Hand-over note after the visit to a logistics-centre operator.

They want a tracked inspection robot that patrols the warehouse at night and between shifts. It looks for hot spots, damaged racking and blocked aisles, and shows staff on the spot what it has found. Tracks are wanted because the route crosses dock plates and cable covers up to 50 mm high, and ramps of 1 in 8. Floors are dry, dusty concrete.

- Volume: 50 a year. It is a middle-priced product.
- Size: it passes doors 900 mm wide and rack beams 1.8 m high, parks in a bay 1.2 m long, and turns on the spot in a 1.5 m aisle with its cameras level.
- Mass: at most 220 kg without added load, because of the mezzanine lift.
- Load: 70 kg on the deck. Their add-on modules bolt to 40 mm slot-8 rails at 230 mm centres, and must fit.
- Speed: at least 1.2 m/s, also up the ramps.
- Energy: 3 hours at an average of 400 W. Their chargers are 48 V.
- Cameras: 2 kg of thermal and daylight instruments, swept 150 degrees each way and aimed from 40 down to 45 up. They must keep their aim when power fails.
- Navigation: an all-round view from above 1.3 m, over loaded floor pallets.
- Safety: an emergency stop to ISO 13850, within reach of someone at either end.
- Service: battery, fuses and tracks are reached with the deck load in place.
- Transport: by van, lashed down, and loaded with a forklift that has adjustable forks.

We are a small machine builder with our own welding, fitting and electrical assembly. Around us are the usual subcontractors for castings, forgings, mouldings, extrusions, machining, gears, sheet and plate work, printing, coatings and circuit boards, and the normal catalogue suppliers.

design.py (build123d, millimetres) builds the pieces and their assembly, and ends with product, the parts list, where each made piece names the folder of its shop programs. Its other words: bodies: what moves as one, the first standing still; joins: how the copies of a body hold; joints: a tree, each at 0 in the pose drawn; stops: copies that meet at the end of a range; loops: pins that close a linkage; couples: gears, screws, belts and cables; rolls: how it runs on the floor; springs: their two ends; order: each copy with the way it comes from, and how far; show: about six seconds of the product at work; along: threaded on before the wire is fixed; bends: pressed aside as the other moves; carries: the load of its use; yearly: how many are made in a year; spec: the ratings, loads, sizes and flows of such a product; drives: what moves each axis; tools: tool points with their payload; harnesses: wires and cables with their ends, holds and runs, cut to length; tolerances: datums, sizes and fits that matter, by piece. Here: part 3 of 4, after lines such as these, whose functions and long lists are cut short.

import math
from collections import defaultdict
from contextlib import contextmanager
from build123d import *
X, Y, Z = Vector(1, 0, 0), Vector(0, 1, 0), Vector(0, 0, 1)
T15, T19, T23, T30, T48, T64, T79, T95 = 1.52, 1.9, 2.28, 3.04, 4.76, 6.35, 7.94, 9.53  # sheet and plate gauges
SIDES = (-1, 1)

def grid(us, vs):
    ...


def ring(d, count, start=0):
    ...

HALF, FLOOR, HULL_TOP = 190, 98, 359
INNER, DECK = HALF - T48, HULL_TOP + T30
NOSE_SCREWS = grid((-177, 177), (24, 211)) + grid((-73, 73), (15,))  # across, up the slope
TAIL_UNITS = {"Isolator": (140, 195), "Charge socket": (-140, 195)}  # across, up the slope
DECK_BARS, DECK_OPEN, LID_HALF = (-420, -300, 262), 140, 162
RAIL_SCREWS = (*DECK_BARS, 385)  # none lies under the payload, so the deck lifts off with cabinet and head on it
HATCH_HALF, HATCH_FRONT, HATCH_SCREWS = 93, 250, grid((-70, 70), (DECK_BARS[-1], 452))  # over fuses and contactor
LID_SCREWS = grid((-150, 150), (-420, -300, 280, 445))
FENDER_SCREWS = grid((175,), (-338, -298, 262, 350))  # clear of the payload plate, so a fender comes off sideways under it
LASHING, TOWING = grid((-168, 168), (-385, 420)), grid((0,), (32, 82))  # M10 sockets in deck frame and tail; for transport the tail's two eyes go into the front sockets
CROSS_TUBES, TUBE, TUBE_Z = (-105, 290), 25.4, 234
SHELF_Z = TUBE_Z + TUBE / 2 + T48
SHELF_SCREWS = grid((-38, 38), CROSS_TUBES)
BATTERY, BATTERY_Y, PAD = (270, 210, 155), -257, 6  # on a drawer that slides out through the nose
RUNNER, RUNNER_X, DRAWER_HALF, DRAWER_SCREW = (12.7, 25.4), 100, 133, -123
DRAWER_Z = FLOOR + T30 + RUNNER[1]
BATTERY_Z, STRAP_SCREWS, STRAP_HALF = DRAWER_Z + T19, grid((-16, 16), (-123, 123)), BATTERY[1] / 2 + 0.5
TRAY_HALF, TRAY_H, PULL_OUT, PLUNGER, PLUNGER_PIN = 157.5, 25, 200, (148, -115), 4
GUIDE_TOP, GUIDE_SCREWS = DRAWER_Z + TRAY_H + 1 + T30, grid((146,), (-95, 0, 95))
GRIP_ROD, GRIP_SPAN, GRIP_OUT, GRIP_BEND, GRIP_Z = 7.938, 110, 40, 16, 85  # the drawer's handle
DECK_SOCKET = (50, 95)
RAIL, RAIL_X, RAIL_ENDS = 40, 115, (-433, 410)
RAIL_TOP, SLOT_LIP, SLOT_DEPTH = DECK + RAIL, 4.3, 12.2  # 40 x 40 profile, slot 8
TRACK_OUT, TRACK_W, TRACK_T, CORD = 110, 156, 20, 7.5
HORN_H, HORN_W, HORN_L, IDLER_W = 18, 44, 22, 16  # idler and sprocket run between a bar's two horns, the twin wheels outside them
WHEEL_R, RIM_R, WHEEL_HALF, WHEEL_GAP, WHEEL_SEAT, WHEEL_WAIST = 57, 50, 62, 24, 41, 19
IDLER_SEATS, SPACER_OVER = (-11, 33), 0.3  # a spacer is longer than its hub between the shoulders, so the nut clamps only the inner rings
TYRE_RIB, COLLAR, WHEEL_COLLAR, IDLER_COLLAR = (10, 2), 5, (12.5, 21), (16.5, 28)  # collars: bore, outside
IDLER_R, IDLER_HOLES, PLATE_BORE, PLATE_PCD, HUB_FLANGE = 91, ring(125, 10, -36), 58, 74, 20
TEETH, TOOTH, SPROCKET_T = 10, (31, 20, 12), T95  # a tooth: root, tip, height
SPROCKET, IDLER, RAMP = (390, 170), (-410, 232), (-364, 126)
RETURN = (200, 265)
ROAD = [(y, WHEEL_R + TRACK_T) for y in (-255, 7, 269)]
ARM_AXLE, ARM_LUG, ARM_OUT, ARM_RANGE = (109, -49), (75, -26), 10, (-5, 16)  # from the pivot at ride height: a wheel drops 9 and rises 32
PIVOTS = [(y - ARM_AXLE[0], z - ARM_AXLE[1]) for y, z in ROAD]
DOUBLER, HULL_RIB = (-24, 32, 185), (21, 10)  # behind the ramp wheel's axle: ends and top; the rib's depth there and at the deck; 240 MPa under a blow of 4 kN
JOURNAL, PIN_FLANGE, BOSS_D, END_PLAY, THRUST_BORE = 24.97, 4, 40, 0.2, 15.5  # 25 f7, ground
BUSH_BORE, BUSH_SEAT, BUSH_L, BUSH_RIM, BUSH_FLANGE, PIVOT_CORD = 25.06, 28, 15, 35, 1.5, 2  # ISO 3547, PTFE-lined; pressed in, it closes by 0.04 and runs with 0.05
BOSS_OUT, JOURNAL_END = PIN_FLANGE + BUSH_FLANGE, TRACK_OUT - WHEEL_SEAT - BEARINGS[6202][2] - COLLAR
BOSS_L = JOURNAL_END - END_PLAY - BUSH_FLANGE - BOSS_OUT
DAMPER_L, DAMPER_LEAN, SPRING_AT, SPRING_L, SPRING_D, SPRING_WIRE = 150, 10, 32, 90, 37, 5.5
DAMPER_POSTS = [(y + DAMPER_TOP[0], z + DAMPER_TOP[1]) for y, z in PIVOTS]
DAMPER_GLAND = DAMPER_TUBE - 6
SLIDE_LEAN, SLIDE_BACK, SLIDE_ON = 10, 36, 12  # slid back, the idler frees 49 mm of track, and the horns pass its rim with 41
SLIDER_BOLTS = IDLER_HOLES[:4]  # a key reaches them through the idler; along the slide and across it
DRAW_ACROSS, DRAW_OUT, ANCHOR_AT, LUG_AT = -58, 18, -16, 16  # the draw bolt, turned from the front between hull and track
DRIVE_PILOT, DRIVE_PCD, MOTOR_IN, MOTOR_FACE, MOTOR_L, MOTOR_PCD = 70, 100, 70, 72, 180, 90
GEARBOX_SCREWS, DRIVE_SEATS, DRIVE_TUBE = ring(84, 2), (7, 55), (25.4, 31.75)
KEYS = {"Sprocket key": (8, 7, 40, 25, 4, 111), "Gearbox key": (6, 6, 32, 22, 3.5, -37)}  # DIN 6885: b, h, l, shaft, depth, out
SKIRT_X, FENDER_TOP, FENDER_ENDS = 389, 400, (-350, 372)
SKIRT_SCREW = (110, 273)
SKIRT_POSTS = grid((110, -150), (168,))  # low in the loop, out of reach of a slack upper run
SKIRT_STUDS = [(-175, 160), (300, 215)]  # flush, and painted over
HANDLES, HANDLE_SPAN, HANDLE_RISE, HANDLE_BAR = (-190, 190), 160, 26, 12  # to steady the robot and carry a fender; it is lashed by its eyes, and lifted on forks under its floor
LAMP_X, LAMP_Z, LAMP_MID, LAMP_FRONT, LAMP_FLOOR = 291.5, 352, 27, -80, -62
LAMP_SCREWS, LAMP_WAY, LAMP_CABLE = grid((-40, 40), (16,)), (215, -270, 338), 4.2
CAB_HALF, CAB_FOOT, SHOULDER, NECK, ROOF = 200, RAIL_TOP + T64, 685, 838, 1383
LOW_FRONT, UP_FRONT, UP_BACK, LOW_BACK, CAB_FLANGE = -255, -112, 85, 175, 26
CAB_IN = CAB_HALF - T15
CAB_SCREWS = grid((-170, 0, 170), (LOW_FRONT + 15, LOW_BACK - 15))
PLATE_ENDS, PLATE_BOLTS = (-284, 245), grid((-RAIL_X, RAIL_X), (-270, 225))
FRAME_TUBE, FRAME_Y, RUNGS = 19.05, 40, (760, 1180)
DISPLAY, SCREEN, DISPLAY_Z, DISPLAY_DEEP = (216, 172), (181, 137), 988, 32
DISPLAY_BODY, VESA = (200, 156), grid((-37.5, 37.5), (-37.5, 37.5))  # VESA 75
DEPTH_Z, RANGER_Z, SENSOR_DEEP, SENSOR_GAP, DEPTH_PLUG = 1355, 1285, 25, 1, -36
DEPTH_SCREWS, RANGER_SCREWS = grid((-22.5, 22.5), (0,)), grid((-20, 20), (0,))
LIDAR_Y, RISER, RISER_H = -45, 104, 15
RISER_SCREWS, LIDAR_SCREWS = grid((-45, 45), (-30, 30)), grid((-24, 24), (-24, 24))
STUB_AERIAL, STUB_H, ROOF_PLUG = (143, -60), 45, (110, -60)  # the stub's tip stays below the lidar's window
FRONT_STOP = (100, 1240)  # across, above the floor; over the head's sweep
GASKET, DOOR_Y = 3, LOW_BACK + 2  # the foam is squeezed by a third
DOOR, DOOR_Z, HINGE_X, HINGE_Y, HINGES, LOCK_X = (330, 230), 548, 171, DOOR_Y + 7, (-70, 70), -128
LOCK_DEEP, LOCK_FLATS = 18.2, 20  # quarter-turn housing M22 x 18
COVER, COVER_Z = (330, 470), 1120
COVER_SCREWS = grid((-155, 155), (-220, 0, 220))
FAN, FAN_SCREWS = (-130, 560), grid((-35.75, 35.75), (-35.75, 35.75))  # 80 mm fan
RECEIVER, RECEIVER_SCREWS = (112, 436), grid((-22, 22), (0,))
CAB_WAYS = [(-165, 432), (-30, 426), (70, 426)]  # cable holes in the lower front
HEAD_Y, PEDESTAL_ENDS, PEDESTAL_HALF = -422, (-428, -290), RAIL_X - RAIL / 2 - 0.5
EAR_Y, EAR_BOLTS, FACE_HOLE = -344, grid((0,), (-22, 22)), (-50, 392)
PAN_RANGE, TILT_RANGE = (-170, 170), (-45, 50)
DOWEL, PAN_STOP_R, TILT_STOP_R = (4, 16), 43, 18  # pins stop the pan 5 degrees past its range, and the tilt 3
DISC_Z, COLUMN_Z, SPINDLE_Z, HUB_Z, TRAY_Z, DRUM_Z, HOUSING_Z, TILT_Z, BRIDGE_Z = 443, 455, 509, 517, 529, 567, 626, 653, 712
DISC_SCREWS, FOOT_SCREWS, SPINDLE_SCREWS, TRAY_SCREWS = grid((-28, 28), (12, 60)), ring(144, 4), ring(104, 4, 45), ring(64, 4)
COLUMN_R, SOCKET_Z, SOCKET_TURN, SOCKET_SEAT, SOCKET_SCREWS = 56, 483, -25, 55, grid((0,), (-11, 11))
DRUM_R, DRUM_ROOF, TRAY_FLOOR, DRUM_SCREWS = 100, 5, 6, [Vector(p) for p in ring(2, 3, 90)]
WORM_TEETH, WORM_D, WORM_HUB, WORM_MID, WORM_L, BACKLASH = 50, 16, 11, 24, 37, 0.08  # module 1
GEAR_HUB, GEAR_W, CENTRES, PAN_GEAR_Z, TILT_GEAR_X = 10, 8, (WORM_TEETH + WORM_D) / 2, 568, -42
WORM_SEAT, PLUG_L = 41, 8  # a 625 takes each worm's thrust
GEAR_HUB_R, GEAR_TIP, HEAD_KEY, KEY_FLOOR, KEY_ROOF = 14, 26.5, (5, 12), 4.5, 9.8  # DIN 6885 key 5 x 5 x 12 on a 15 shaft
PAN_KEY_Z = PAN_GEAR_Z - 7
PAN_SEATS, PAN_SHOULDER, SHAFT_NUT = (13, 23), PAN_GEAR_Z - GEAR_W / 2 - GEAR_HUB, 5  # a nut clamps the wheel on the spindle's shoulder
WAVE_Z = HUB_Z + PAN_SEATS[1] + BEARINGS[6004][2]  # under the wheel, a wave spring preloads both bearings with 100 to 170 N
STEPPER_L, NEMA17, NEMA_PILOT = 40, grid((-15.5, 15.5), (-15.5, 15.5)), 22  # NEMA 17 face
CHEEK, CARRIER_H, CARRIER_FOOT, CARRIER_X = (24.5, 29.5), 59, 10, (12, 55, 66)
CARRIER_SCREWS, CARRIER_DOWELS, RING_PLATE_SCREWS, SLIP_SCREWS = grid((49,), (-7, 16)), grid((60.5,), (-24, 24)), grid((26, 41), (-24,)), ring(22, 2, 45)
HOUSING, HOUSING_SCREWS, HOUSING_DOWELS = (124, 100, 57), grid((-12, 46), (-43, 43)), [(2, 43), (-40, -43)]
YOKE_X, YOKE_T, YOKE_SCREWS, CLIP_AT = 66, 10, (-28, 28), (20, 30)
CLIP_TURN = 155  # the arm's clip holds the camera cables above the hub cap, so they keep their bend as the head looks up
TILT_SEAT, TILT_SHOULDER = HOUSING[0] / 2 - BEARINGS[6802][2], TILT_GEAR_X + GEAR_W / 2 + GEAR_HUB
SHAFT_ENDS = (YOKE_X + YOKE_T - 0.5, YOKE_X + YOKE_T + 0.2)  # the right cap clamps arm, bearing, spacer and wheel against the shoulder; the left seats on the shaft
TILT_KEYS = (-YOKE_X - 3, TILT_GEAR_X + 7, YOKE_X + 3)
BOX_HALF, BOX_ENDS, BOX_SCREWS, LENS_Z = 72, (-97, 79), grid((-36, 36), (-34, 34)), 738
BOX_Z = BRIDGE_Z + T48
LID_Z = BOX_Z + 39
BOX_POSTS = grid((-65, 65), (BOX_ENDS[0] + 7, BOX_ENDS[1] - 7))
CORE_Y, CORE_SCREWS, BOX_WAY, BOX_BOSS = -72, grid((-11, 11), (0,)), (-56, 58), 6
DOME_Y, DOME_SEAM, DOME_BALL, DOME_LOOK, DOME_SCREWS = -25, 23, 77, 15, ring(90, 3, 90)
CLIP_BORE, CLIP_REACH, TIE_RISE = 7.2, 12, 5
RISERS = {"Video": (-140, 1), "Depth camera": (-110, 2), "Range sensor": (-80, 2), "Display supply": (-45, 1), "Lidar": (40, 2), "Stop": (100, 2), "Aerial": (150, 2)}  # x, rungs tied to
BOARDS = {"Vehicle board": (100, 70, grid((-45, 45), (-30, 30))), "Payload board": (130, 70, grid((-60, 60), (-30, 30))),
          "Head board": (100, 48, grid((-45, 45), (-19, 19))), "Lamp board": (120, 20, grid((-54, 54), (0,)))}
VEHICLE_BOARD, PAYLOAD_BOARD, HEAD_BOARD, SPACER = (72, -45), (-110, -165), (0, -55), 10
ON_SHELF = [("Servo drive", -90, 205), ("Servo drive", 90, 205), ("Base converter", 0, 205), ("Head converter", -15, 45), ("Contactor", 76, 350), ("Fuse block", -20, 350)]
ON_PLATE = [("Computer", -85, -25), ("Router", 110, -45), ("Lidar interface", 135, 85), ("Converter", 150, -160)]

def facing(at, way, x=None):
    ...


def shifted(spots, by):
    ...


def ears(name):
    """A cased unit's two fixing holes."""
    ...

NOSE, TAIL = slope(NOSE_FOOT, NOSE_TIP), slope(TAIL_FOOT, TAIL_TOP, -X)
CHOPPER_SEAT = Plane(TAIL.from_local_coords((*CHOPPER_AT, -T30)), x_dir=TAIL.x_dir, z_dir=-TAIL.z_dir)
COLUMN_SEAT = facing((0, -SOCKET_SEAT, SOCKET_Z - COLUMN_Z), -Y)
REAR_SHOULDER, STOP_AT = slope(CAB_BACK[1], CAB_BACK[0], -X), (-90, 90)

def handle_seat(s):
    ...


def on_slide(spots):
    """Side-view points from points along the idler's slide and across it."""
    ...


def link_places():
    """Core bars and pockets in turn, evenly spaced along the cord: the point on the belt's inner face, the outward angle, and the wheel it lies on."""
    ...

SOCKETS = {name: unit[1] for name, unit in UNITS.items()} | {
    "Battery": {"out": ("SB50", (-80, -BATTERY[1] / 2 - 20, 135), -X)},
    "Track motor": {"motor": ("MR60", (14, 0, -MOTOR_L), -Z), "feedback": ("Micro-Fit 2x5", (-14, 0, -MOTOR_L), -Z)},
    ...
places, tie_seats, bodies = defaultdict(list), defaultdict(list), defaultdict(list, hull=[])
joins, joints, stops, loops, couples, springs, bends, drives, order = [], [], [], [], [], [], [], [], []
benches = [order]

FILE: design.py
def fit(name, at, body="hull", way=None, travel=40, **how):
    """Puts copies of a piece in their places; each comes along its own z unless a way is given."""
    names, steps = [], {}
    for place in at if isinstance(at, list) else [at]:
        place = place.location if isinstance(place, Plane) else place
        places[name].append(place)
        names.append(f"{name}-{len(places[name])}")
        steps.setdefault(tuple(round(v, 5) for v in (Plane(place).z_dir if way is None else way)), []).append(names[-1])
    bodies[body] += names
    benches[-1] += [{"put": put, **(how or {"from": side, "travel": travel})} for side, put in steps.items()]
    return names if isinstance(at, list) else names[0]


def along_with(name, at, body="hull"):
    """A further part of the bought unit that was put last."""
    copy = fit(name, at, body)
    benches[-1].pop()
    benches[-1][-1]["put"].append(copy)
    return copy


@contextmanager
def aside(name, way=None, travel=60, **how):
    """What is fitted inside is built on the bench, and then goes in as one."""
    benches.append([])
    yield
    steps = benches.pop()
    benches[-1] += [{"group": name, "steps": steps}, {"put": ["@" + name], **(how or {"from": way, "travel": travel})}]


def spots(plane, points=((0, 0),), lift=0):
    return [plane.location * Pos(u, v, lift) for u, v in points]


def behind(plane, points=((0, 0),), deep=0):
    return [p * Rot(X=180) for p in spots(plane, points, -deep)]


def level(z, x=0, y=0):
    return Plane((x, y, z))


def join(kind, first, *others):
    joins.extend([other, first, kind] for other in others)


def hinge(name, on, at, axis, **more):
    joints.append({"name": name, "type": "hinge", "on": on, "moves": name, "at": at, "axis": axis, **more})


def bearing(number, plane, housing, outer_body, inner_body, **how):
    """Presses a bearing into its housing; the plane is the seat's floor."""
    join("press", housing, fit(f"Bearing {number} outer", plane, outer_body, **how))
    return along_with(f"Bearing {number} inner", plane, inner_body)


def flank(s, at, out=0, turn=0):
    """The plane that faces outward from the hull's side s at (y, z)."""
    return Plane((s * (HALF + out), *at), x_dir=Y.rotate(Axis.X, turn), z_dir=X * s)


def back(plane):
    return Plane(plane.origin, x_dir=plane.x_dir, z_dir=-plane.z_dir)


def upright(s, at, out, t):
    """The place of a flat piece of thickness t that is drawn in side view."""
    return Plane((HALF + out if s > 0 else -HALF - out - t, *at), x_dir=Y, z_dir=X)


def draw_line(s, along):
    """The plane across a draw bolt, facing back along the idler's slide."""
    return Plane(flank(s, on_slide([(along, DRAW_ACROSS)])[0], DRAW_OUT).origin, x_dir=X * s, z_dir=Y.rotate(Axis.X, SLIDE_LEAN))


def panel_unit(name, plane, at, wall, **nut):
    unit = fit(name, spots(plane, [at])[0], travel=60)
    if name == "Stop switch":
        along_with("Stop button", spots(plane, [at])[0])
    fit("Panel nut", behind(plane, [at], wall), **nut)
    return unit


def tie_mount(run, plane, host, **how):
    tie_seats[run].append((fit("Tie mount", plane, **how), plane))
    join("glue", host, tie_seats[run][-1][0])


def mount_board(name, plane, body="hull"):
    fit("Board spacer", spots(plane, BOARDS[name][2]), body)
    fit(name, plane.offset(SPACER), body)
    fit("Cap screw M3x6", spots(plane, BOARDS[name][2], SPACER + 1.6), body)


def mount_units(units, z):
    for name, x, y in units:
        fit(name, level(z, x, y))
        fit("Cap screw M4x8", spots(level(z, x, y), ears(name), 3.5))


def weld_hull():  # MIG fillets
    pan = fit("Hull pan", Location())
    join("weld", pan, *fit("Drawer runner", [level(DRAWER_Z - RUNNER[1] / 2, s * RUNNER_X, BATTERY_Y) for s in SIDES], travel=300))
    join("weld", pan, *fit("Weld nut M10", behind(TAIL, TOWING, T30)))
    walls, ribs = [], []
    for s, side in zip(SIDES, ("right", "left")):
        with aside(f"{side} hull side", X * s):
            walls.append(fit("Hull side", upright(s, (0, 0), -T48, T48)))
            doubler = fit("Hull doubler", upright(s, (0, 0), -T48 - T79, T79), way=-X * s)
            ribs.append(fit("Hull rib", Plane((s * INNER, RAMP[0] + DOUBLER[1] + T95 / 2, 0), x_dir=-X * s, z_dir=Y * s), way=-X * s))
        join("weld", doubler, walls[-1], ribs[-1], pan)
        join("weld", ribs[-1], walls[-1], pan)
    between = fit("Cross tube", [Pos(0, y, TUBE_Z) for y in CROSS_TUBES], travel=160)
    with aside("deck frame", Z):
        between.append(fit("Deck frame", level(HULL_TOP - T64)))
        join("weld", between[-1], *fit("Weld nut M10", behind(level(HULL_TOP), LASHING, T64)), *ribs)
    for s, wall in zip(SIDES, walls):
        nuts = fit("Weld nut", [back(flank(s, p, -T48)) for p in on_slide(SLIDER_BOLTS)])
        join("weld", wall, pan, *between, *nuts, fit("Draw anchor", draw_line(s, ANCHOR_AT), way=X * s))
    for x, v in NOSE_SCREWS:
        join("press", pan, *fit("Clinch nut M5", behind(NOSE, [(x, v)], T30), path=[NOSE.z_dir * -10, NOSE.y_dir * (120 - v) - X * x, NOSE.z_dir * 60]))


def twin_wheel(s, at, name, carrier):
    mid = flank(s, at, TRACK_OUT)
    outboard = mid.offset(WHEEL_SEAT + SPACER_OVER)
    with aside(name, X * s, 140):
        wheel = fit("Twin wheel", mid, name)
        join("glue", wheel, *fit("Tyre", [p.offset((WHEEL_GAP + WHEEL_HALF) / 2) for p in (mid, back(mid))], name))
        bearing(6202, back(mid).offset(WHEEL_SEAT), wheel, name, carrier)
        fit("Wheel spacer", mid.offset(-WHEEL_SEAT), carrier, travel=110)
        bearing(6202, outboard, wheel, name, carrier)  # pressed by both rings until it meets the spacer
    fit("Wheel collar", outboard.offset(11), carrier)
    fit("Lock nut M12", outboard.offset(11 + COLLAR), carrier)  # tightened to 40 N m
    hinge(name, carrier, mid.origin, X)


def tooth_phase():
    angles = [angle for _, angle, wheel in link_places()[1::2] if wheel == SPROCKET]
    return angles[len(angles) // 2]


def track_drive(s, side):
    sprocket, rotor = f"{side} sprocket", f"{side} rotor"
    wall, axle = flank(s, SPROCKET, 0, 180), flank(s, SPROCKET, 0, tooth_phase())
    face = Plane((s * (HALF - MOTOR_IN), SPROCKET[0] - MOTOR_FACE, SPROCKET[1]), x_dir=X, z_dir=Y)
    with aside(f"{side} geared motor", path=[(-s * 55, 0, 0), (0, -210, 0), (0, 0, 280)]):
        fit("Gearbox", wall)
        slow, fast = along_with("Gearbox output", axle, sprocket), along_with("Gearbox input", face, rotor)
        motor = [fit("Track motor", face, way=-Y), along_with("Track rotor", face, rotor)]
        join("press", fast, motor[1])  # a keyed H7/k6 transition seat, drawn size on size
        fit("Cap screw M6x20", behind(face, ring(MOTOR_PCD, 4, 45), 10), travel=200)
    fit("Cap screw M6x12", spots(wall, GEARBOX_SCREWS))
    with aside(f"{side} drive cartridge", X * s, 80):
        housing = fit("Drive housing", wall)
        with aside(f"{side} drive shaft", X * s, 150):  # each ring is pressed by its own face
            shaft = fit("Drive shaft", axle, sprocket)
            outboard = bearing(6205, back(wall.offset(DRIVE_SEATS[1] + 15)), housing, "hull", sprocket, travel=140)
            fit("Drive spacer", axle.offset(DRIVE_SEATS[0]), sprocket, -X * s, 130)
        fit("Bearing 6205 outer", back(wall.offset(DRIVE_SEATS[0])), travel=80)
        join("press", shaft, outboard, along_with("Bearing 6205 inner", back(wall.offset(DRIVE_SEATS[0])), sprocket))
        fit("Circlip 25", back(axle.offset(-8)), sprocket, in_place="opened")
        join("press", housing, fit("Shaft seal", wall.offset(70.5), travel=80))
        for name, (_, _, _, d, depth, at) in KEYS.items():
            fit(name, axle.location * Pos(d / 2 - depth, 0, at), sprocket, axle.x_dir)
    fit("Cap screw M8x30", spots(wall, ring(DRIVE_PCD, 4, 45), 10), travel=110)
    with aside(sprocket, X * s):
        fit("Sprocket hub", axle.offset(TRACK_OUT), sprocket)
        plate = fit("Toothed plate", axle.offset(TRACK_OUT - SPROCKET_T / 2), sprocket, travel=50)
        fit("Cap screw M6x25", spots(axle, ring(PLATE_PCD, 5), TRACK_OUT + SPROCKET_T / 2), sprocket, travel=70)
    fit("End washer", axle.offset(TRACK_OUT + 28), sprocket)
    fit("Cap screw M8x20", axle.offset(TRACK_OUT + 28 + T48), sprocket)
    hinge(sprocket, "hull", axle.offset(TRACK_OUT).origin, X)
    hinge(rotor, "hull", face.origin, Y)
    couples.append({"follows": rotor, "drive": sprocket, "ratio": 15 * s, "between": [fast, slow], "unit": True})
    drives.append({"joint": sprocket, "by": motor, "rated": 28, "peak": 70, "speed": 900, "brake": True})  # 2.07 N m x 15 x 0.9; 1.5 m/s
    return plate


def suspension(s, name, pivot, post):
    arm, tube, rod = f"{name} arm", f"{name} damper", f"{name} damper rod"
    lug, axle = (shifted([p], pivot)[0] for p in (ARM_LUG, ARM_AXLE))
    fit("Pivot seal", flank(s, pivot, PIN_FLANGE + BUSH_FLANGE / 2), travel=190)
    with aside(arm, X * s, 190):
        boss = fit("Arm boss", flank(s, pivot, BOSS_OUT), arm)
        plate = fit("Swing arm", upright(s, pivot, ARM_OUT, T95), arm, X * s)
        join("weld", plate, boss, fit("Arm axle", flank(s, axle), arm))  # TIG fillets
        join("press", boss, *fit("Flanged bush", [back(flank(s, pivot, BOSS_OUT)), flank(s, pivot, BOSS_OUT + BOSS_L)], arm))
    fit("Pivot seal", flank(s, pivot, JOURNAL_END - (BUSH_FLANGE + END_PLAY) / 2), travel=140)
    fit("Thrust washer", flank(s, pivot, JOURNAL_END), travel=140)
    if pivot != RAMP:
        fit("Lock nut M12", flank(s, pivot, JOURNAL_END + COLLAR))
    top, foot = (flank(s, p, ARM_OUT + T95 + 8).origin for p in (post, lug))
    line = Plane(top, x_dir=X, z_dir=foot - top)
    with aside(tube, X * s):
        pair = [fit("Damper body", line, tube), along_with("Damper rod", line, rod)]
        bends.append([along_with("Bump rubber", line, rod), pair[0]])
        rebound = along_with("Rebound rubber", line, rod)
        spring = fit("Spring", line.offset(SPRING_AT), "hull", -line.z_dir, 140)
        fit("Preload ring", back(line.offset(SPRING_AT)), tube, travel=50)
    fit("Shoulder screw", flank(s, post, ARM_OUT + T95))
    fit("Shoulder screw", flank(s, lug, ARM_OUT + T95), arm)
    hinge(arm, "hull", flank(s, pivot, BOSS_OUT + BOSS_L / 2).origin, X, range=ARM_RANGE)
    hinge(tube, "hull", top, X)
    joints.append({"name": rod, "type": "slide", "on": tube, "moves": rod, "at": line.offset(DAMPER_GLAND).origin, "axis": -line.z_dir})
    loops.append({"between": [rod, arm], "at": foot, "axis": X})
    stops.extend({"joint": arm, "at": at, "between": [pair[0], other]} for at, other in zip(ARM_RANGE, (rebound, pair[1])))
    springs.append({"copy": spring, "from": [tube, line.offset(SPRING_AT).origin], "to": [rod, line.offset(SPRING_AT + SPRING_L).origin]})
    return arm


def idler(s, side):
    name, mid = f"{side} idler", flank(s, IDLER, TRACK_OUT, SLIDE_LEAN)
    inboard, outboard = mid.offset(IDLER_SEATS[0]), mid.offset(IDLER_SEATS[1] + SPACER_OVER)
    with aside(f"{side} tensioner", Vector(0, -0.6, 0.8), 220):
        slider = fit("Idler slider", upright(s, IDLER, 0, T95).location * Rot(Z=SLIDE_LEAN))
        join("weld", slider, fit("Draw lug", draw_line(s, LUG_AT), way=X * s))
        join("weld", slider, fit("Idler axle", flank(s, IDLER)))  # TIG: a 5 mm fillet round the shoulder, and the recess behind the spigot filled
        with aside(name, X * s, 110):
            hub = fit("Idler hub", mid, name)
            wheel = fit("Idler wheel", mid, name, travel=70)
            fit("Washer M6", spots(mid, ring(PLATE_PCD, 5), IDLER_W / 2), name, travel=50)
            fit("Cap screw M6x30", spots(mid, ring(PLATE_PCD, 5), IDLER_W / 2 + 1.6), name, travel=80)
            bearing(6204, back(inboard), hub, name, "hull")
            fit("Idler spacer", inboard, travel=70)
            bearing(6204, outboard, hub, name, "hull")  # pressed by both rings until it meets the spacer
        fit("Idler collar", outboard.offset(14))
        fit("Lock nut M16", outboard.offset(14 + COLLAR))  # tightened to 80 N m
    fit("Washer M8", [flank(s, p, T95) for p in on_slide(SLIDER_BOLTS)], travel=160)
    fit("Cap screw M8x25", [flank(s, p, T95 + 1.6) for p in on_slide(SLIDER_BOLTS)], travel=160)
    fit("Hex bolt M8x80", back(draw_line(s, ANCHOR_AT)), travel=120)
    hinge(name, "hull", mid.origin, X)
    return wheel


def running_gear(s, side):
    fit("Stub axle", [flank(s, p) for p in (RAMP, RETURN)])
    fit("Pivot pin", [flank(s, p) for p in PIVOTS[1:]])
    fit("Lock nut M16", [back(flank(s, p, -T48 - T79 * (p == RAMP))) for p in PIVOTS + [RETURN]], path=[(-s * 50, 0, 0), (0, 30, 0), (0, 0, 280)])
    fit("Damper post", [flank(s, p) for p in DAMPER_POSTS])
    fit("Lock nut M12", [back(flank(s, p, -T48)) for p in DAMPER_POSTS], path=[(-s * 50, 0, 0), (0, -70, 0), (0, 0, 160)])
    fit("Skirt post", [flank(s, p) for p in SKIRT_POSTS])
    fit("Cap screw M10x25", [back(flank(s, p, -T48)) for p in SKIRT_POSTS], travel=90)
    fit("Thrust washer", flank(s, RETURN, JOURNAL_END), travel=140)
    fit("Cable gland", back(flank(s, LAMP_WAY[1:], -T48)))
    stations = [f"{side} {where}" for where in ("front", "middle", "rear")]
    arms = [suspension(s, *station) for station in zip(stations, PIVOTS, DAMPER_POSTS)]
    driver, riders = track_drive(s, side), []
    for at, name, carrier in [*zip(ROAD, stations, arms), (RAMP, f"{side} ramp", "hull"), (RETURN, f"{side} return", "hull")]:
        twin_wheel(s, at, f"{name} wheel", carrier)
        riders.append((f"{name} wheel", f"Tyre-{len(places['Tyre'])}"))
    riders.append((f"{side} idler", idler(s, side)))
    track = fit("Track", Plane.YZ.offset(s * (HALF + TRACK_OUT)), in_place="wound")  # idler slid back: over the sprocket first, the idler last
    couples.extend({"follows": name, "drive": f"{side} sprocket", "between": [copy, driver], "belt": track} for name, copy in riders)

def hull_electrics():
    for name, at in TAIL_UNITS.items():
        panel_unit(name, TAIL, at, T30, travel=130)
    fit("Brake chopper", CHOPPER_SEAT, path=[CHOPPER_SEAT.z_dir * 60, Z * 200])
    fit("Button screw M4x14", behind(CHOPPER_SEAT, ears("Brake chopper"), T30))
    fit("Lock nut M4", spots(CHOPPER_SEAT, ears("Brake chopper"), 3.5), path=[CHOPPER_SEAT.z_dir * 60, Z * 200])
    with aside("shelf", path=[(0, 0, 5), (0, -161, 0), (0, 0, 150)]):
        fit("Shelf", level(SHELF_Z))
        mount_units(ON_SHELF, SHELF_Z)
        mount_board("Vehicle board", level(SHELF_Z, *VEHICLE_BOARD))
        for k, x in enumerate((10, 54), 1):
            tie_mount(f"Lamp {k}", level(SHELF_Z, x, CROSS_TUBES[0]), "Shelf-1")
    fit("Button screw M4x10", spots(level(SHELF_Z), SHELF_SCREWS), travel=130)
    for y in (-250, -40, 170):
        tie_mount("Battery", facing((-INNER, y, 295), X, Z), "Hull side-1", path=[(70, 0, 35), Z * 70])
    for run, x in (("Drive 1 supply", -85), ("Under deck", -40), ("Head converter", -15), ("Base converter", 10), ("Drive 2 supply", 50), ("Coil", 95)):
        tie_mount(run, facing((x, DECK_BARS[-1], HULL_TOP - T64), -Z), "Deck frame-1", path=[Z * -5, Y * -40, Z * 40])


def battery_drawer():
    """The drawer runs out by 200 mm under the guides' lips, where the plunger stops it."""
    runners, seat = level(DRAWER_Z, 0, BATTERY_Y), level(BATTERY_Z, 0, BATTERY_Y)
    for s, side in zip(SIDES, ("right", "left")):
        guide = Plane((0, BATTERY_Y, 0), x_dir=X * s, z_dir=Z)
        with aside(f"{side} drawer guide", path=[(-s * 25, 0, 2), (0, 0, 40), (0, -380, 0)]):
            join("press", fit("Drawer guide", guide), *fit("Clinch nut M5", spots(guide, GUIDE_SCREWS, FLOOR + 2 * T30), path=[Z * 5, X * -s * 30]))
        fit("Button screw M5x10", behind(guide.offset(FLOOR), GUIDE_SCREWS))
    with aside("battery drawer", -Y, 380):
        join("press", fit("Battery tray", runners), *fit("Clinch nut M5", behind(runners, STRAP_SCREWS)))
        fit("Battery", seat)
        with aside("battery strap", Z, 180):
            strap = fit("Battery strap", seat)
            join("weld", strap, fit("Drawer handle", Plane(seat.origin + (0, -STRAP_HALF - T19, GRIP_Z), x_dir=-Y, z_dir=X), way=-Y))
            join("glue", strap, fit("Battery pad", seat.offset(BATTERY[2]), way=-Z, travel=200))
        fit("Button screw M5x6", spots(seat, STRAP_SCREWS, T19))
    fit("Cap screw M6x12", spots(seat, grid((-RUNNER_X, RUNNER_X), (DRAWER_SCREW,))), travel=250)
    plunger = level(GUIDE_TOP, PLUNGER[0], BATTERY_Y + PLUNGER[1])
    fit("Plunger body", plunger, path=[Z * 15, Y * -100])
    along_with("Plunger pin", plunger)


def skirts(s, side):
    with aside(f"{side} skirt frame", X * s, 240):
        frame = fit(f"{side.title()} skirt frame", Location())
        join("press", frame, fit("Clinch nut M4", back(flank(s, SKIRT_SCREW, SKIRT_X - T19 - T30 - HALF))))
        fit("Fender grommet", level(DECK, s * LAMP_WAY[0], LAMP_WAY[1]))
        tie_mount(f"Lamp {SIDES.index(s) + 1}", level(DECK, s * (LAMP_WAY[0] + 25), LAMP_WAY[1] + 55), frame)
    fit("Countersunk screw M4x12", [flank(s, p, SKIRT_X - T19 - HALF) for p in SKIRT_POSTS])


def fenders(s, side):
    lamp = Vector(s * LAMP_X, FENDER_ENDS[0], LAMP_Z)
    ahead = lambda y: facing(lamp + (0, y, LAMP_MID), -Y)
    with aside(f"{side} fender", path=[(s * 11, 0, 0), (0, 0, 28), (s * 230, 0, 0)]):  # off its studs, up over the lamp's cable, and out under the payload plate
        cover = fit(f"{side.title()} fender", Location())
        join("press", cover, *fit("Clinch stud M5x12", [back(flank(s, p, SKIRT_X - HALF)) for p in SKIRT_STUDS], way=X * s))
        join("glue", cover, fit("Skirt pane", upright(s, (0, 0), SKIRT_X - T19 - 3 - HALF, 3), way=-X * s, travel=20),
             fit("Type plate", upright(s, (0, 0), SKIRT_X - HALF, 0.76), way=X * s))  # acrylic foam tape
        for y in HANDLES:
            seat = handle_seat(s).location * Pos(y, 0)
            fit("Handle bar", seat)
            for turn in (0, 180):
                along_with("Handle foot", seat * Rot(Z=turn) * Pos(-HANDLE_SPAN / 2, 0))
            fit("Button screw M6x10", behind(Plane(seat), ring(HANDLE_SPAN, 2), T19), travel=20)
        with aside(f"{side} lamp", -Y):
            housing = fit("Lamp housing", Pos(lamp))
            fit("Lamp board", ahead(LAMP_FLOOR))
            fit("Tapping screw 2.9x9.5", spots(ahead(LAMP_FLOOR), BOARDS["Lamp board"][2], 1.6))
            lens = fit("Lamp lens", ahead(LAMP_FRONT + 5))
            join("glue", lens, housing, fit("Lamp bezel", ahead(LAMP_FRONT + 2)))  # clear silicone
        fit("Tapping screw 2.9x9.5", spots(level(FENDER_TOP, lamp.X, lamp.Y), LAMP_SCREWS))
    fit("Button screw M5x12", spots(level(DECK + T19), [(s * x, y) for x, y in FENDER_SCREWS]))
    fit("Button screw M4x8", flank(s, SKIRT_SCREW, SKIRT_X - HALF))
    fit("Lock nut M5", [back(flank(s, p, SKIRT_X - T19 - T30 - HALF)) for p in SKIRT_STUDS], path=[X * -s * 8, Z * -45, X * s * 40])


RAIL_CLIP = Plane((-RAIL_X, -392, RAIL_TOP), x_dir=-Y, z_dir=Z)
PEDESTAL_BOLTS = [p for s in SIDES for p in shifted(EAR_BOLTS, (s * RAIL_X, EAR_Y))]


def deck():
    fit("Nose panel", Location(), way=-Y)
    fit("Button screw M5x8", spots(NOSE, NOSE_SCREWS, T19))
    with aside("deck lid", Z):
        fit("Deck lid", level(HULL_TOP))
        panel_unit("Deck socket", back(level(HULL_TOP, *DECK_SOCKET)), (0, 0), T30)
    fit("Deck hatch", level(HULL_TOP))
    fit("Button screw M5x10", spots(level(DECK), LID_SCREWS + HATCH_SCREWS))
    fit("Set screw M10x16", spots(level(DECK), LASHING[::2]))  # they close the front sockets
    fit("Lashing eye", spots(level(DECK), LASHING[1::2]) + spots(TAIL, TOWING))
    rails = fit("Deck rail", [Pos(s * RAIL_X, 0, DECK + RAIL / 2) for s in SIDES])
    nuts = [("Slot nut", facing((x, y, RAIL_TOP - SLOT_LIP), Z, Y)) for x, y in PLATE_BOLTS + PEDESTAL_BOLTS]
    for name, plane in sorted(nuts + [("Small slot nut", facing(RAIL_CLIP.origin - Z * SLOT_LIP, Z, Y))], key=lambda nut: -nut[1].origin.Y):
        fit(name, plane, way=-Y, travel=plane.origin.Y - RAIL_ENDS[0] + 20)
    fit("Cap screw M6x40", spots(level(RAIL_TOP - SLOT_DEPTH), grid((-RAIL_X, RAIL_X), RAIL_SCREWS)), travel=60)
    for s, rail in zip(SIDES, rails):
        join("press", rail, *fit("Rail cap", [facing((s * RAIL_X, y, DECK + RAIL / 2), Y * k) for y, k in zip(RAIL_ENDS, SIDES)]))


def wall(z, y=UP_FRONT + T15):
    """The plane that faces forward at that height of the cabinet."""
    return facing((0, y, z), -Y)


def cabinet_shell():
    front = fit("Cabinet front", Location())
    join("weld", front, *(fit(name, Pos(0, UP_FRONT + T15, z), way=Y) for name, z in (("Display bracket", DISPLAY_Z), ("Sensor bracket", DEPTH_Z))))  # spot welds
    walls, posts = [], []
    for s, name in zip(SIDES, ("Right cabinet side", "Left cabinet side")):
        with aside(name.lower(), X * s):
            walls.append(fit(name, upright(s, (0, 0), CAB_IN - HALF, T15)))
            posts.append(fit("Frame upright", Pos(s * (CAB_IN - FRAME_TUBE / 2), FRAME_Y, CAB_FOOT + 15), way=-X * s))
        join("weld", walls[-1], front, posts[-1])  # TIG corner seams, ground flush; stitches along the tubes
    for rung in fit("Frame rung", [Plane((FRAME_TUBE - CAB_IN, FRAME_Y, z), x_dir=Y, z_dir=X) for z in RUNGS], way=Y, travel=150):
        join("weld", rung, *posts)
    with aside("cabinet back", Y):
        rear = fit("Cabinet back", Location())
        join("weld", fit("Hinge strip", wall(DOOR_Z, LOW_BACK - T15)), rear, walls[1])
    join("weld", rear, front, *walls)
    for sheet, row in ((front, CAB_SCREWS[::2]), (rear, CAB_SCREWS[1::2])):
        join("press", sheet, *fit("Clinch nut M5", spots(level(CAB_FOOT + T15), row), path=[(0, 0, 6), (0, -math.copysign(40, row[0][1]), 0), (0, 0, -30)]))
    join("press", rear, *fit("Clinch nut M4", spots(wall(COVER_Z, UP_BACK - T15), COVER_SCREWS), path=[(0, -15, 0), (0, 0, -1000)]))
    fit("Cabinet grommet", spots(wall(0, LOW_FRONT), CAB_WAYS))


def cabinet_fittings():
    for run, (x, count) in RISERS.items():
        for k, z in enumerate(RUNGS[:count], 1):
            tie_mount(run, facing((x, FRAME_Y - FRAME_TUBE / 2, z), -Y), f"Frame rung-{k}", path=[(0, -15, 0), (0, 0, -900)])
    tie_mount("Fan", facing((CAB_IN, FAN[0], FAN[1] - 72), -X), "Left cabinet side-1", path=[(-15, 0, 0), (0, 0, -150)])
    tie_mount("Head supply", facing((-CAB_IN, LOW_FRONT + 60, 450), X, Z), "Right cabinet side-1", path=[(15, 0, 0), (0, 0, -150)])
    join("glue", "Cabinet front-1", fit("Display frame", wall(DISPLAY_Z, UP_FRONT)))  # acrylic foam tape
    join("glue", fit("Display", wall(DISPLAY_Z), travel=60), along_with("Screen", wall(DISPLAY_Z)))
    fit("Cap screw M4x8", behind(wall(DISPLAY_Z), VESA, DISPLAY_DEEP + T15))
    for name, z, screws in (("Depth camera", DEPTH_Z, DEPTH_SCREWS), ("Range sensor", RANGER_Z, RANGER_SCREWS)):
        fit(name, wall(z).offset(-SENSOR_GAP), path=[(0, 0, RANGER_Z - z - 50), (0, 220, 0)])
        fit("Cap screw M3x6", behind(wall(z), screws, SENSOR_GAP + SENSOR_DEEP + T15))
    seat = level(ROOF, 0, LIDAR_Y)
    with aside("lidar", Z):
        fit("Lidar riser", seat)
        fit("Lidar base", seat.offset(RISER_H))
        along_with("Lidar window", seat.offset(RISER_H))
        along_with("Lidar cap", seat.offset(RISER_H))
        fit("Cap screw M4x16", behind(seat, LIDAR_SCREWS, -5))
    fit("Cap screw M4x12", behind(seat, RISER_SCREWS, T15), path=[(0, 0, -70), (0, 220, 0)])
    for name, nut, at in (("Stub aerial", "SMA nut", STUB_AERIAL), ("Roof plug", "Thin nut M6", ROOF_PLUG)):
        fit(name, level(ROOF, *at))
        fit(nut, behind(level(ROOF), [at], T15))
    grille = facing((CAB_IN, *FAN), -X)
    fan = [fit("Fan", grille), along_with("Fan rotor", grille, "fan")]
    fit("Button screw M4x10", behind(grille, FAN_SCREWS, T15))
    hinge("fan", "hull", grille.offset(14).origin, X)
    drives.append({"joint": "fan", "by": fan, "rated": 0.004, "peak": 0.008, "speed": 15000})
    panel_unit("Stop switch", REAR_SHOULDER, STOP_AT, T15)
    panel_unit("Stop switch", wall(0, UP_FRONT), FRONT_STOP, T15)


def receiver():  # it follows the right fender; in service its long aerial is swung up instead
    radio = Plane((-CAB_HALF, *RECEIVER), x_dir=-Y, z_dir=-X)
    fit("Receiver", radio)
    fit("Cap screw M3x6", behind(radio, RECEIVER_SCREWS, T15), path=[X * 15, (85, 0, 100), Y * 200])


def cabinet_doors():
    lock = facing((LOCK_X, DOOR_Y + T19, DOOR_Z), Y)
    leaf_screws = lambda x: [(HINGE_X + x, z + k * 12) for z in HINGES for k in SIDES]
    with aside("door", turn={"at": (15 - DOOR[0] / 2, LOW_BACK - T15, DOOR_Z), "axis": Z, "angle": 1}, path=[X * 18, Y * 60]):  # its cam is hooked behind the wall
        join("glue", fit("Door", Pos(0, DOOR_Y, DOOR_Z), "door"), fit("Door gasket", wall(DOOR_Z, DOOR_Y), "door"))
        for z in HINGES:
            leaves = [fit("Door leaf", Pos(HINGE_X, HINGE_Y, DOOR_Z + z), "door", Y), along_with("Frame leaf", Pos(HINGE_X, HINGE_Y, DOOR_Z + z))]
        fit("Button screw M4x6", spots(wall(DOOR_Z, DOOR_Y), leaf_screws(-30)), "door")
        barrel = [fit("Lock barrel", lock, "door"), along_with("Lock knob", lock, "lock")]
        fit("Panel nut", back(lock.offset(-T19)), "door")
        for name, deeper in (("Lock cam", 0), ("Washer M4", T19), ("Button screw M4x8", T19 + 0.8)):
            fit(name, back(lock.offset(-LOCK_DEEP - deeper)), "lock")
    fit("Countersunk screw M4x16", behind(wall(DOOR_Z, HINGE_Y), leaf_screws(15)))
    fit("Rear cover", Pos(0, UP_BACK, COVER_Z), way=Y)
    fit("Button screw M4x8", behind(wall(COVER_Z, UP_BACK), COVER_SCREWS, T19))
    hinge("lock", "door", lock.origin, Y, holds_by=barrel)  # stops inside the latch end its quarter turn
    hinge("door", "hull", (HINGE_X, HINGE_Y, DOOR_Z), -Z, range=[0, 180], after={"lock": 90}, holds_by=leaves)
    stops.extend([{"joint": "door", "at": 0, "between": ["Door gasket-1", "Cabinet back-1"]}, {"joint": "door", "at": 180, "between": leaves}])


def rail_bolts(points):
    fit("Wedge lock washer", spots(level(RAIL_TOP + T64), points))
    fit("Button screw M8x20", spots(level(RAIL_TOP + T64), points, 2.5))


def cabinet():
    with aside("cabinet", Z):
        fit("Payload plate", level(CAB_FOOT))
        mount_units(ON_PLATE, CAB_FOOT)
        mount_board("Payload board", level(CAB_FOOT, *PAYLOAD_BOARD))
        tie_mount("Inertial sensor", level(CAB_FOOT, CAB_WAYS[2][0], LOW_FRONT + 60), "Payload plate-1")
        with aside("cabinet shell", Z, 120):
            cabinet_shell()
            cabinet_fittings()
        fit("Button screw M5x12", behind(level(CAB_FOOT), CAB_SCREWS, T64))
    rail_bolts(PLATE_BOLTS)


def head_level(z):
    return level(z, 0, HEAD_Y)


def worm_drive(name, on, face, reach, case_turn=0):
    """A stepper on that face, and its worm; the wheel's axis lies at reach along the shaft, on the face's +x."""
    rotor = f"{name} worm"
    motor = [fit("Stepper", face.location * Rot(Z=case_turn), on, -face.z_dir), along_with("Stepper shaft", face, rotor)]
    worm = fit("Worm", face.offset(reach - WORM_MID), rotor)
    hinge(rotor, on, face.origin, face.z_dir)
    drives.append({"joint": name, "by": motor, "rated": 4, "peak": 5.5, "speed": 60 if name == "pan" else 40})  # 0.32 N m at speed on 24 V, 0.45 at rest; x 50 x 0.25
    return worm


def locate_worm(name, hub):
    """Clamps the thrust bearing both ways; only then is the worm locked to the motor's shaft."""
    rotor, seat, way = f"{name} worm", hub.offset(WORM_SEAT), [hub.z_dir * 20, Z * 60]
    fit("Bearing 625 outer", seat, "pan", path=way)
    along_with("Bearing 625 inner", seat, rotor)
    fit("Lock nut M4", seat.offset(5), rotor, path=way)
    fit("Bearing plug", seat.offset(5), "pan", path=way)
    fit("Set screw M3x4", facing(hub.offset(5).origin - hub.x_dir * 6, -hub.x_dir), rotor, path=[hub.x_dir * -30, Z * 60])


ARM_CLIP = Plane((-YOKE_X - YOKE_T, HEAD_Y + CLIP_AT[0], TILT_Z + CLIP_AT[1]), x_dir=Y.rotate(Axis.X, CLIP_TURN), z_dir=-X)
COLUMN = head_level(COLUMN_Z).location * Rot(Z=SOCKET_TURN)
HEAD_SOCKET = Plane(COLUMN * COLUMN_SEAT.location)
INERTIAL = facing((75, PEDESTAL_ENDS[0] - T30, 402), -Y)


def clamp_key(plane, body, **how):
    """The set screw over the key that lies on the plane's +x."""
    fit("Set screw M5x6", facing(plane.origin + plane.x_dir * (KEY_FLOOR + HEAD_KEY[0] + 6), plane.x_dir), body, **how)


def pan_stage():
    floor, keyed = TRAY_Z + TRAY_FLOOR, lambda z: Plane((0, HEAD_Y, z), x_dir=Y, z_dir=Z)
    fit("Pan column", COLUMN)
    fit("Cap screw M6x16", spots(head_level(COLUMN_Z + 6), FOOT_SCREWS))
    spindle = fit("Pan spindle", keyed(SPINDLE_Z))
    join("press", spindle, *fit("Dowel", spots(keyed(SPINDLE_Z), [(PAN_STOP_R, 0)])))
    fit("Cap screw M5x16", spots(head_level(SPINDLE_Z + 7), SPINDLE_SCREWS))
    with aside("pan hub", Z, 70):
        hub = fit("Pan hub", head_level(HUB_Z), "pan")
        for seat in (back(head_level(HUB_Z + PAN_SEATS[0])), head_level(HUB_Z + PAN_SEATS[1])):
            bearing(6004, seat, hub, "pan", "hull")
        tray = fit("Pan tray", head_level(TRAY_Z), "pan")
        fit("Cap screw M4x16", spots(head_level(floor), TRAY_SCREWS), "pan")
        join("press", tray, fit("Dowel", level(floor - DOWEL[1], 0, HEAD_Y - PAN_STOP_R), "pan"))
    fit("Wave spring", head_level(WAVE_Z))
    fit("Head key", keyed(PAN_KEY_Z), path=[Y * 10, Z * 40])
    wheel = fit("Worm wheel", keyed(PAN_SHOULDER))
    fit("Shaft nut", head_level(PAN_GEAR_Z + GEAR_W / 2))
    clamp_key(keyed(PAN_SHOULDER + GEAR_HUB / 2), "hull", travel=20)
    face = Plane((CENTRES, HEAD_Y + CHEEK[1], PAN_GEAR_Z), x_dir=-X, z_dir=-Y)
    with aside("pan motor", path=[(3, 0, 0), (0, 0, 70)]):
        carrier = fit("Worm carrier", head_level(floor), "pan")
        with aside("pan worm", Y, 70):
            worm = worm_drive("pan", "pan", face, CHEEK[1])
        fit("Button screw M3x10", spots(face, NEMA17, CHEEK[1] - CHEEK[0]), "pan", travel=80)
        locate_worm("pan", face.offset(CHEEK[1] - WORM_MID))
    for dowel in fit("Dowel", spots(head_level(TRAY_Z), CARRIER_DOWELS), "pan", travel=70):
        join("press", dowel, tray, carrier)
    fit("Cap screw M4x16", spots(head_level(floor + CARRIER_FOOT), CARRIER_SCREWS), "pan", travel=70)
    top = head_level(floor + CARRIER_H + T23)
    with aside("ring plate", Z):
        join("press", fit("Ring plate", top.offset(-T23), "pan"), *fit("Clinch nut M3", behind(top, SLIP_SCREWS, T23), "pan"))
    fit("Button screw M3x8", spots(top, RING_PLATE_SCREWS), "pan")
    fit("Slip ring", top, "pan")
    join("glue", spindle, along_with("Slip ring rotor", top))  # silicone
    fit("Cap screw M3x6", spots(top, SLIP_SCREWS, 2), "pan")
    fit("Head socket", HEAD_SOCKET)
    fit("Button screw M3x10", spots(HEAD_SOCKET, SOCKET_SCREWS, 3))
    mount_board("Head board", level(floor, HEAD_BOARD[0], HEAD_Y + HEAD_BOARD[1]), "pan")
    couples.append({"follows": "pan worm", "drive": "pan", "ratio": -WORM_TEETH, "between": [worm, wheel]})


def tilt_stage():
    axis = lambda s, x: Plane((s * x, HEAD_Y, TILT_Z), x_dir=-Z, z_dir=X * s)
    face = Plane((TILT_GEAR_X, HEAD_Y + CENTRES, HOUSING_Z - DRUM_ROOF), x_dir=-Y, z_dir=Z)
    with aside("pan drum", Z, 90):
        drum = fit("Pan drum", head_level(DRUM_Z), "pan")
        worm = worm_drive("tilt", "pan", face, TILT_Z - face.origin.Z, 90)
        fit("Countersunk screw M3x10", spots(face, NEMA17, DRUM_ROOF), "pan")
        with aside("tilt housing", path=[(0, -3, 0), (0, 0, 60)]):
            housing = fit("Tilt housing", head_level(HOUSING_Z), "pan")
            bearing(6802, axis(-1, TILT_SEAT), housing, "pan", "tilt")
            fit("Tilt spacer", axis(1, -TILT_SEAT), "tilt", path=[X * 5, Z * -50])
            wheel = fit("Worm wheel", back(axis(1, TILT_SHOULDER)), "tilt", -Z, 70)
            with aside("tilt shaft", X, 150):
                fit("Tilt shaft", axis(1, 0), "tilt")
                fit("Head key", axis(1, TILT_KEYS[1]), "tilt", -Z)
            bearing(6802, axis(1, TILT_SEAT), housing, "pan", "tilt")
            for s, shaft_end in zip(SIDES, SHAFT_ENDS):
                cap = max(shaft_end, YOKE_X + YOKE_T)
                fit("Head key", axis(s, TILT_KEYS[2]), "tilt", -Z)
                arm = fit("Tilt arm", axis(-s, -YOKE_X), "tilt", X * s)
                join("press", arm, *fit("Dowel", spots(axis(-s, -YOKE_X), [(-TILT_STOP_R, 0)], 1 - YOKE_T), "tilt", X * s))
                fit("Hub cap", axis(s, cap), "tilt")
                fit("Countersunk screw M5x12", axis(s, cap + 4), "tilt")
                clamp_key(axis(s, YOKE_X + YOKE_T / 2), "tilt")
            clamp_key(axis(1, TILT_SHOULDER - GEAR_HUB / 2), "tilt")
        for dowel in fit("Dowel", spots(head_level(HOUSING_Z - DRUM_ROOF), HOUSING_DOWELS), "pan", -Z, 90):
            join("press", dowel, drum, housing)
        fit("Cap screw M4x12", behind(head_level(HOUSING_Z), HOUSING_SCREWS, DRUM_ROOF), "pan", travel=80)
        locate_worm("tilt", face.offset(TILT_Z - face.origin.Z - WORM_MID))
        fit("Set screw M4x5", facing((TILT_GEAR_X, HEAD_Y + HOUSING[1] / 2, TILT_Z - WORM_MID + 5), Y), "pan")
    fit("Countersunk screw M3x8", [facing(Vector(0, HEAD_Y, DRUM_Z - 6) + way * DRUM_R, way) for way in DRUM_SCREWS], "pan", travel=20)
    fit("Bridge", head_level(BRIDGE_Z), "tilt")
    fit("Countersunk screw M4x12", spots(head_level(BOX_Z), grid((-YOKE_X - YOKE_T / 2, YOKE_X + YOKE_T / 2), YOKE_SCREWS)), "tilt")
    couples.append({"follows": "tilt worm", "drive": "tilt", "ratio": WORM_TEETH, "between": [worm, wheel]})


def cameras():
    with aside("sensor box", Z):
        box = fit("Sensor box", head_level(BOX_Z), "tilt")
        join("press", box, *fit("Insert M3x4", spots(head_level(LID_Z), BOX_POSTS), "tilt"))  # knurled, and melted in
        fit("Thermal core", level(LENS_Z, 0, HEAD_Y + CORE_Y), "tilt")
        fit("Cap screw M3x10", behind(level(BOX_Z, 0, HEAD_Y + CORE_Y), CORE_SCREWS), "tilt")
        fit("Thermal lens", facing((0, HEAD_Y + BOX_ENDS[0], LENS_Z), -Y), "tilt")
    fit("Washer M4", spots(head_level(BOX_Z + BOX_BOSS), BOX_SCREWS), "tilt", travel=60)
    fit("Cap screw M4x16", spots(head_level(BOX_Z + BOX_BOSS), BOX_SCREWS, 0.8), "tilt", travel=60)
    foot = level(LID_Z + T30, 0, HEAD_Y + DOME_Y)
    eye = facing(foot.origin + Z * DOME_BALL, (-Y).rotate(Axis.X, -DOME_LOOK))
    with aside("dome camera", Z):
        fit("Box lid", head_level(LID_Z), "tilt")
        base, turret, ball = fit("Dome base", foot, "tilt"), along_with("Dome turret", foot, "dome pan"), along_with("Dome ball", eye, "dome tilt")
        along_with("Dome face", eye, "dome tilt")
        fit("Button screw M4x10", behind(foot, DOME_SCREWS, T30), "tilt")
    fit("Button screw M3x8", spots(head_level(LID_Z + T30), BOX_POSTS), "tilt")
    hinge("dome pan", "tilt", foot.origin + Z * DOME_SEAM, Z, range=[-170, 170])
    hinge("dome tilt", "dome pan", eye.origin, -X, range=[-15, 75])
    drives.extend({"joint": name, "by": by, "rated": 0.1, "peak": 0.15, "speed": speed} for name, by, speed in (("dome pan", [base, turret], 60), ("dome tilt", [turret, ball], 40)))


def head():
    with aside("pedestal", Z):
        join("weld", fit("Pedestal", Location()), fit("Pedestal face", wall(0, PEDESTAL_ENDS[0])),
             *(fit("Pedestal ear", Plane((s * RAIL_X, EAR_Y, RAIL_TOP), x_dir=X * s, z_dir=Z), way=X * s) for s in SIDES))  # TIG; the ears on top only, their undersides lie on the rails
        fit("Inertial sensor", INERTIAL)
        fit("Button screw M3x8", behind(INERTIAL, grid((0,), (-22, 22)), T30))
        tie_mount("Inertial sensor", facing((CAB_WAYS[2][0], PEDESTAL_ENDS[1] - 25, DISC_Z - T48), -Z), "Pedestal-1", travel=90)
        tie_mount("Head tail", facing((-66, PEDESTAL_ENDS[0] - T30, 430), -Y, Z), "Pedestal face-1")
        fit("Adapter disc", head_level(DISC_Z))
        fit("Cap screw M6x16", behind(head_level(DISC_Z), DISC_SCREWS, T48))
    rail_bolts(PEDESTAL_BOLTS)
    tie_mount("Head supply", facing((-RAIL_X - RAIL / 2, -360, DECK + RAIL / 2), -X, Z), "Deck rail-1", path=[X * -5, Z * 50])
    # Both ranges are soft limits inside the stop pins
    hinge("pan", "hull", (0, HEAD_Y, TRAY_Z), Z, range=PAN_RANGE)
    hinge("tilt", "pan", (0, HEAD_Y, TILT_Z), -X, range=TILT_RANGE)
    pan_stage()
    tilt_stage()
    cameras()
    for plane, body in ((RAIL_CLIP, "hull"), (ARM_CLIP, "tilt")):
        fit("Cable clip", plane, body, travel=20)
        fit("Button screw M4x12" if body == "hull" else "Button screw M4x10", plane.offset(2), body, travel=20)


weld_hull()
for sign, hand in zip(SIDES, ("right", "left")):
    running_gear(sign, hand)
hull_electrics()
battery_drawer()
for sign, hand in zip(SIDES, ("right", "left")):
    skirts(sign, hand)
deck()
cabinet()
for sign, hand in zip(SIDES, ("right", "left")):
    fenders(sign, hand)
receiver()
head()
cabinet_doors()


# ---------------------------------------------------------------- Wiring
# 48 V: the battery (35 Ah) has the 40 A main fuse in its terminal box; the main leads are 10 mm2, and carry 36 A at rated load.
#       The fuse block has three buses. +48V: the battery, and the charge socket (10 A). MAIN, behind the isolator: the base's converter (5 A),
#       and through the deck socket the cabinet's (5 A). DRIVES, behind the contactor: two servo drives and the brake chopper (20 A each) and the head's converter (3 A).
#       Each drive takes 16 A at its motor's 650 W (40 A peak), reads its Hall sensors and encoder and releases its brake through the feedback cable.
#       With the contactor or the isolator open, the chopper holds DRIVES at 56 V: it takes 1.4 kW, and the robot's 220 J in 0.16 s.
# 24 V head (2 A): converter > deck socket > payload board > slip ring > head board, which drives both steppers and reads their encoders.
# 12 V base (1 A): converter > vehicle board > one resettable fuse for the lamps, and one for receiver and stop loop.
# Stop: the two buttons are in series, contact by contact, and each of the two chains feeds one STO input of both drives. Either alone cuts the torque and the brakes' current, so the brakes set.
#       STOP1 also feeds the contactor's coil, which cuts tracks, pan and tilt. The controller reads STOP2 and the contactor's mirror contact, and won't restart if they disagree.
# 12 V cabinet (6.5 A): converter > payload board > computer, display, lidar, router and fan.
#       The router feeds both head cameras by PoE, the computer three sensors by USB.
# The computer has two CAN buses, in twisted pairs, and the payload board ends both: one runs to the vehicle board and the drives, the other only to the head board.

CUT_LENGTHS = {
    "Battery": [185, 220, 220, 255], "Isolator": [190], "Charge": [175], "Contactor": [130], "Brake chopper": [115], "Base converter": [100, 130], "Head converter": [100, 290],
    "Base supply": [235], "Coil": [330, 120], "Under deck": [85, 120, 115, 235, 100],
    "Drive 1 supply": [105, 135], "Drive 1 bus": [270], "Motor 1": [180], "Feedback 1": [180], "Lamp 1 tail": [110], "Lamp 1": [185, 135, 335, 95],
    "Drive 2 supply": [100, 135], "Drive 2 bus": [220], "Motor 2": [180], "Feedback 2": [180], "Lamp 2 tail": [110], "Lamp 2": [185, 135, 292, 93],
    "Over deck": [285, 160, 180], "Cabinet supply": [295], "Computer": [165], "Display supply": [400, 230], "Lidar supply": [470], "Router supply": [305],
    "Fan": [320, 36], "Stop": [285, 225, 200, 435, 130], "Receiver": [395], "Video": [265, 220], "Depth camera": [275, 435, 245], "Range sensor": [275, 435, 190],
    "Lidar": [330, 435, 210], "Aerial": [305, 435, 210], "Computer network": [200], "Lidar network": [205],
    "Column": [198], "Slip ring": [95], "Pan motor": [160], "Tilt motor": [110], "Head tail": [120, 39], "Head supply": [130, 205, 110], "Inertial sensor": [105, 130, 285],
    "Head cameras": [205, 230, 560, 355, 170, 180],
}
harnesses = []


def end(copy, by, at, way, **more):
    """A wire's end on a copy, given in that piece's coordinates."""
    name, _, number = copy.rpartition("-")
    plane = Plane(places[name][int(number) - 1])
    turn = lambda v: plane.from_local_coords(v) - plane.origin
    return {"on": copy, "by": by, "at": plane.from_local_coords(at), "out": turn(way), "row": turn(facing(at, way).x_dir), **more}


def port(copy, key, **more):
    by, at, way = SOCKETS[copy.rpartition("-")[0]][key]
    return end(copy, by, Vector(at) + way * 3, way, keyed="labelled", **({"pitch": 10} if by == "screw" else {}), **more)


def on_board(name, ref, **more):
    return {"board": f"{name} board-1", "ref": ref, "keyed": "labelled", **more}


def wires(a, b, size, amps, *nets, first=(1, 1)):
    """Pin for pin; each net is given with its colour."""
    return [[net.split()[0], f"{a}.{k + first[0]}", f"{b}.{k + first[1]}", f"{size} {net.split()[1]}", amps] for k, net in enumerate(nets)]


def harness(name, after, ends, runs, holds=None, **conductors):
    """Each run is a list of ends, holds and points; the cut lengths are taken in turn."""
    lengths, laid = iter(CUT_LENGTHS.get(name, [])), []
    for run in runs:
        run = run if isinstance(run, dict) else {"via": run}
        laid.append(run | {"via": [v for stop in run["via"][:-1] for v in ([stop, next(lengths, 0)] if isinstance(stop, str) else [stop])] + run["via"][-1:]})
    harnesses.append({"name": name, "after": after, "ends": ends, "holds": holds or {}, "runs": laid, **conductors})


def lead(name, after, a, b, way, size, amps, *nets, d=3.2, **dress):
    harness(name, after, {"a": a, "b": b}, [{"via": ["a", *way, "b"], **dress}], ties(name, d), wires=wires("a", "b", size, amps, *nets))


def cable(name, after, a, b, way, kind, d):
    harness(name, after, {"a": a, "b": b}, [["a", *way, "b"]], ties(name, d), cables=[{"kind": kind, "d": d, "from": "a", "to": "b"}])


def ties(run, d):
    return {f"t{k}": {"tie": copy, "at": seat.offset(TIE_RISE + d / 2 + 0.1).origin, "along": seat.y_dir} for k, (copy, seat) in enumerate(tie_seats[run], 1)}


def clip(copy, plane):
    return {"by": copy, "at": plane.from_local_coords((CLIP_REACH, 0, CLIP_BORE / 2 + 2)), "along": plane.y_dir, "after": copy}


PACK, MAIN, DRIVES, HEAD_RAIL = ((f"{net} red", "GND black") for net in ("+48V", "MAIN", "DRIVES", "+24V"))
CAN, HEAD_CAN, STOP_LOOP = ("CANH yellow", "CANL green"), ("HEAD_CANH white", "HEAD_CANL brown"), ("STOP1 blue", "STOP2 violet")
DECK_SIGNALS = ("GND black", "BASE_12V orange", "SBUS white", *STOP_LOOP)


def jacketed(kind, d, a, b, amps, *nets, first=1):
    """A cable whose cores run pin for pin."""
    return [{"kind": kind, "d": d, "from": a, "to": b, "cores": [[net.split()[0], str(k), str(k), net.split()[1], amps] for k, net in enumerate(nets, first)]}]


def bus_pair(a, b, nets, first=1):
    return jacketed("black 2x0.22 twisted pair", 2.8, a, b, 0.05, *nets, first=first)


def deck_wires(head, head_pin):
    """CAN, the other signals, the head's 24 V from that pin of that end on, and the cabinet's 48 V."""
    return {"cables": bus_pair("board", "deck", CAN),
            "wires": wires("board", "deck", "AWG24", 0.4, *DECK_SIGNALS, first=(3, 3)) + wires(head, "deck", "AWG22", 1.8, *HEAD_RAIL, first=(head_pin, 8))
            + wires("supply", "deck", "AWG18", 2, *MAIN, first=(1, 10))}


def wire_hull():
    after, block, main = "Plunger body-1", lambda key: port("Fuse block-1", key), "10 mm2 silicone"
    lead("Battery", after, port("Battery-1", "out"), block("battery"), [(-160, -368, 275), "t1", "t2", "t3", (-140, 285, 322), (-90, 322, 335)], main, 36, *PACK, d=14.5, cover="braid")
    lead("Isolator", after, block("isolator"), end("Isolator-1", "screw", (0, 0, -36), -Z, pitch=10), [(-85, 368, 330), (-125, 350, 325), (-140, 385, 300)], main, 36, "+48V red", "MAIN red")
    lead("Charge", after, block("charge"), end("Charge socket-1", "solder", (0, 0, -18), -Z, pitch=6), [(52, 392, 320), (120, 400, 303)], "AWG14 silicone", 8, *PACK)
    lead("Contactor", after, block("contactor"), port("Contactor-1", "main"), [(28, 362, 338)], main, 33.5, "MAIN red", "DRIVES red")
    lead("Brake chopper", after, block("chopper"), port("Brake chopper-1", "bus"), [(-31, 405, 328)], "AWG12 silicone", 2, *DRIVES)
    lead("Base converter", after, block("converter"), port("Base converter-1", "in"), ["t1", (-12, 190, 335)], "AWG18", 0.5, *MAIN, d=4.8)
    lead("Head converter", after, block("head"), port("Head converter-1", "in"), ["t1", (-32, 150, 338), (-30, 40, 335)], "AWG18", 1.1, *DRIVES, d=4.8)
    lead("Base supply", after, port("Base converter-1", "out"), on_board("Vehicle", "J1"), [(18, 140, 325), (30, 30, 315)], "AWG22", 1, "VIN red", "GND black")
    lead("Coil", after, on_board("Vehicle", "J5"), port("Contactor-1", "coil"), [(60, 5, 320), (90, 120, 342), "t1", (92, 335, 340)], "AWG24", 0.25, "STOP1 blue", "COIL brown", "MIRROR grey", "GND black", d=3.6, cover="twisted")
    for k, (s, side) in enumerate(zip(SIDES, ("right", "left")), 1):
        drive, motor = f"Servo drive-{k}", f"Track motor-{k}"
        lead(f"Drive {k} supply", after, block(f"drive {k}"), port(drive, "power"), ["t1", (s * 90 - 20, 185, 340)], "AWG12 silicone", 16, *DRIVES, d=9.2)
        lead(f"Drive {k} bus", after, on_board("Vehicle", f"J{k + 1}"), port(drive, "control"), [(50, 15, 295), (-20, 70, 295), (-65, 130, 318)] if s < 0 else [(108, 70, 315)], "AWG24", 0.1, *CAN, "GND black", *STOP_LOOP, cover="twisted")
        lead(f"Motor {k}", after, port(drive, "motor"), port(motor, "motor"), [(s * 105 + 14, 60, 220)], "AWG14 silicone", 16, "U yellow", "V green", "W blue", cover="braid")
        cable(f"Feedback {k}", after, port(drive, "feedback"), port(motor, "feedback"), [(s * 105 - 14, 66, 220)], "screened encoder and brake cable", 6)
        x, y, z = LAMP_WAY
        inline = lambda way, other: {"by": "JST SM 2", "at": (s * LAMP_X, -295, LAMP_Z + LAMP_MID), "out": way, "row": X, "mates": other, "after": f"@{side} fender"}  # parts when the fender comes off
        lead(f"Lamp {k} tail", f"Lamp housing-{k}", {"board": f"Lamp board-{k}", "ref": "J1", "out": Y}, inline(-Y, f"Lamp {k}.a"), [], "AWG24", 0.08, "+12V>LAMP_12V red", "GND>LAMP black")
        way = [(s * 275, y + 95, 376), "t2", (s * (x + 6), y + 14, 380), (s * (x - 3), y, DECK - 2), (s * (HALF + 4), y, z), "gland", "t1"]  # taut from the gland to the tie on the skirt frame
        harness(f"Lamp {k}", f"@{side} skirt frame", {"a": inline(Y, f"Lamp {k} tail.b"), "b": on_board("Vehicle", f"J{k + 5}", fitted_in_place=True)}, [["a", *way, "b"]],
                {"gland": {"by": f"Cable gland-{k}", "at": (s * (INNER - 17), y, z), "along": X}, **ties(f"Lamp {k}", LAMP_CABLE)},
                cables=jacketed("2x0.25 PUR cable", LAMP_CABLE, "a", "b", 0.08, "LAMP_12V red", "LAMP black"))
    harness("Under deck", after, {"deck": end("Deck socket-1", "solder", (0, 0, 14), Z, pitch=1.7), "board": on_board("Vehicle", "J4"), "head": port("Head converter-1", "out"), "supply": block("deck")},
            [["deck", (55, 72, 310), "fork"], ["fork", (100, -15, 305), "board"], ["fork", (35, 8, 330), "head"], ["deck", (35, 112, 315), (-40, 200, 325), "t1", "supply"]],
            {"fork": {"at": (68, 40, 308), "along": -Y}, **ties("Under deck", 4.8)}, **deck_wires("head", 1))
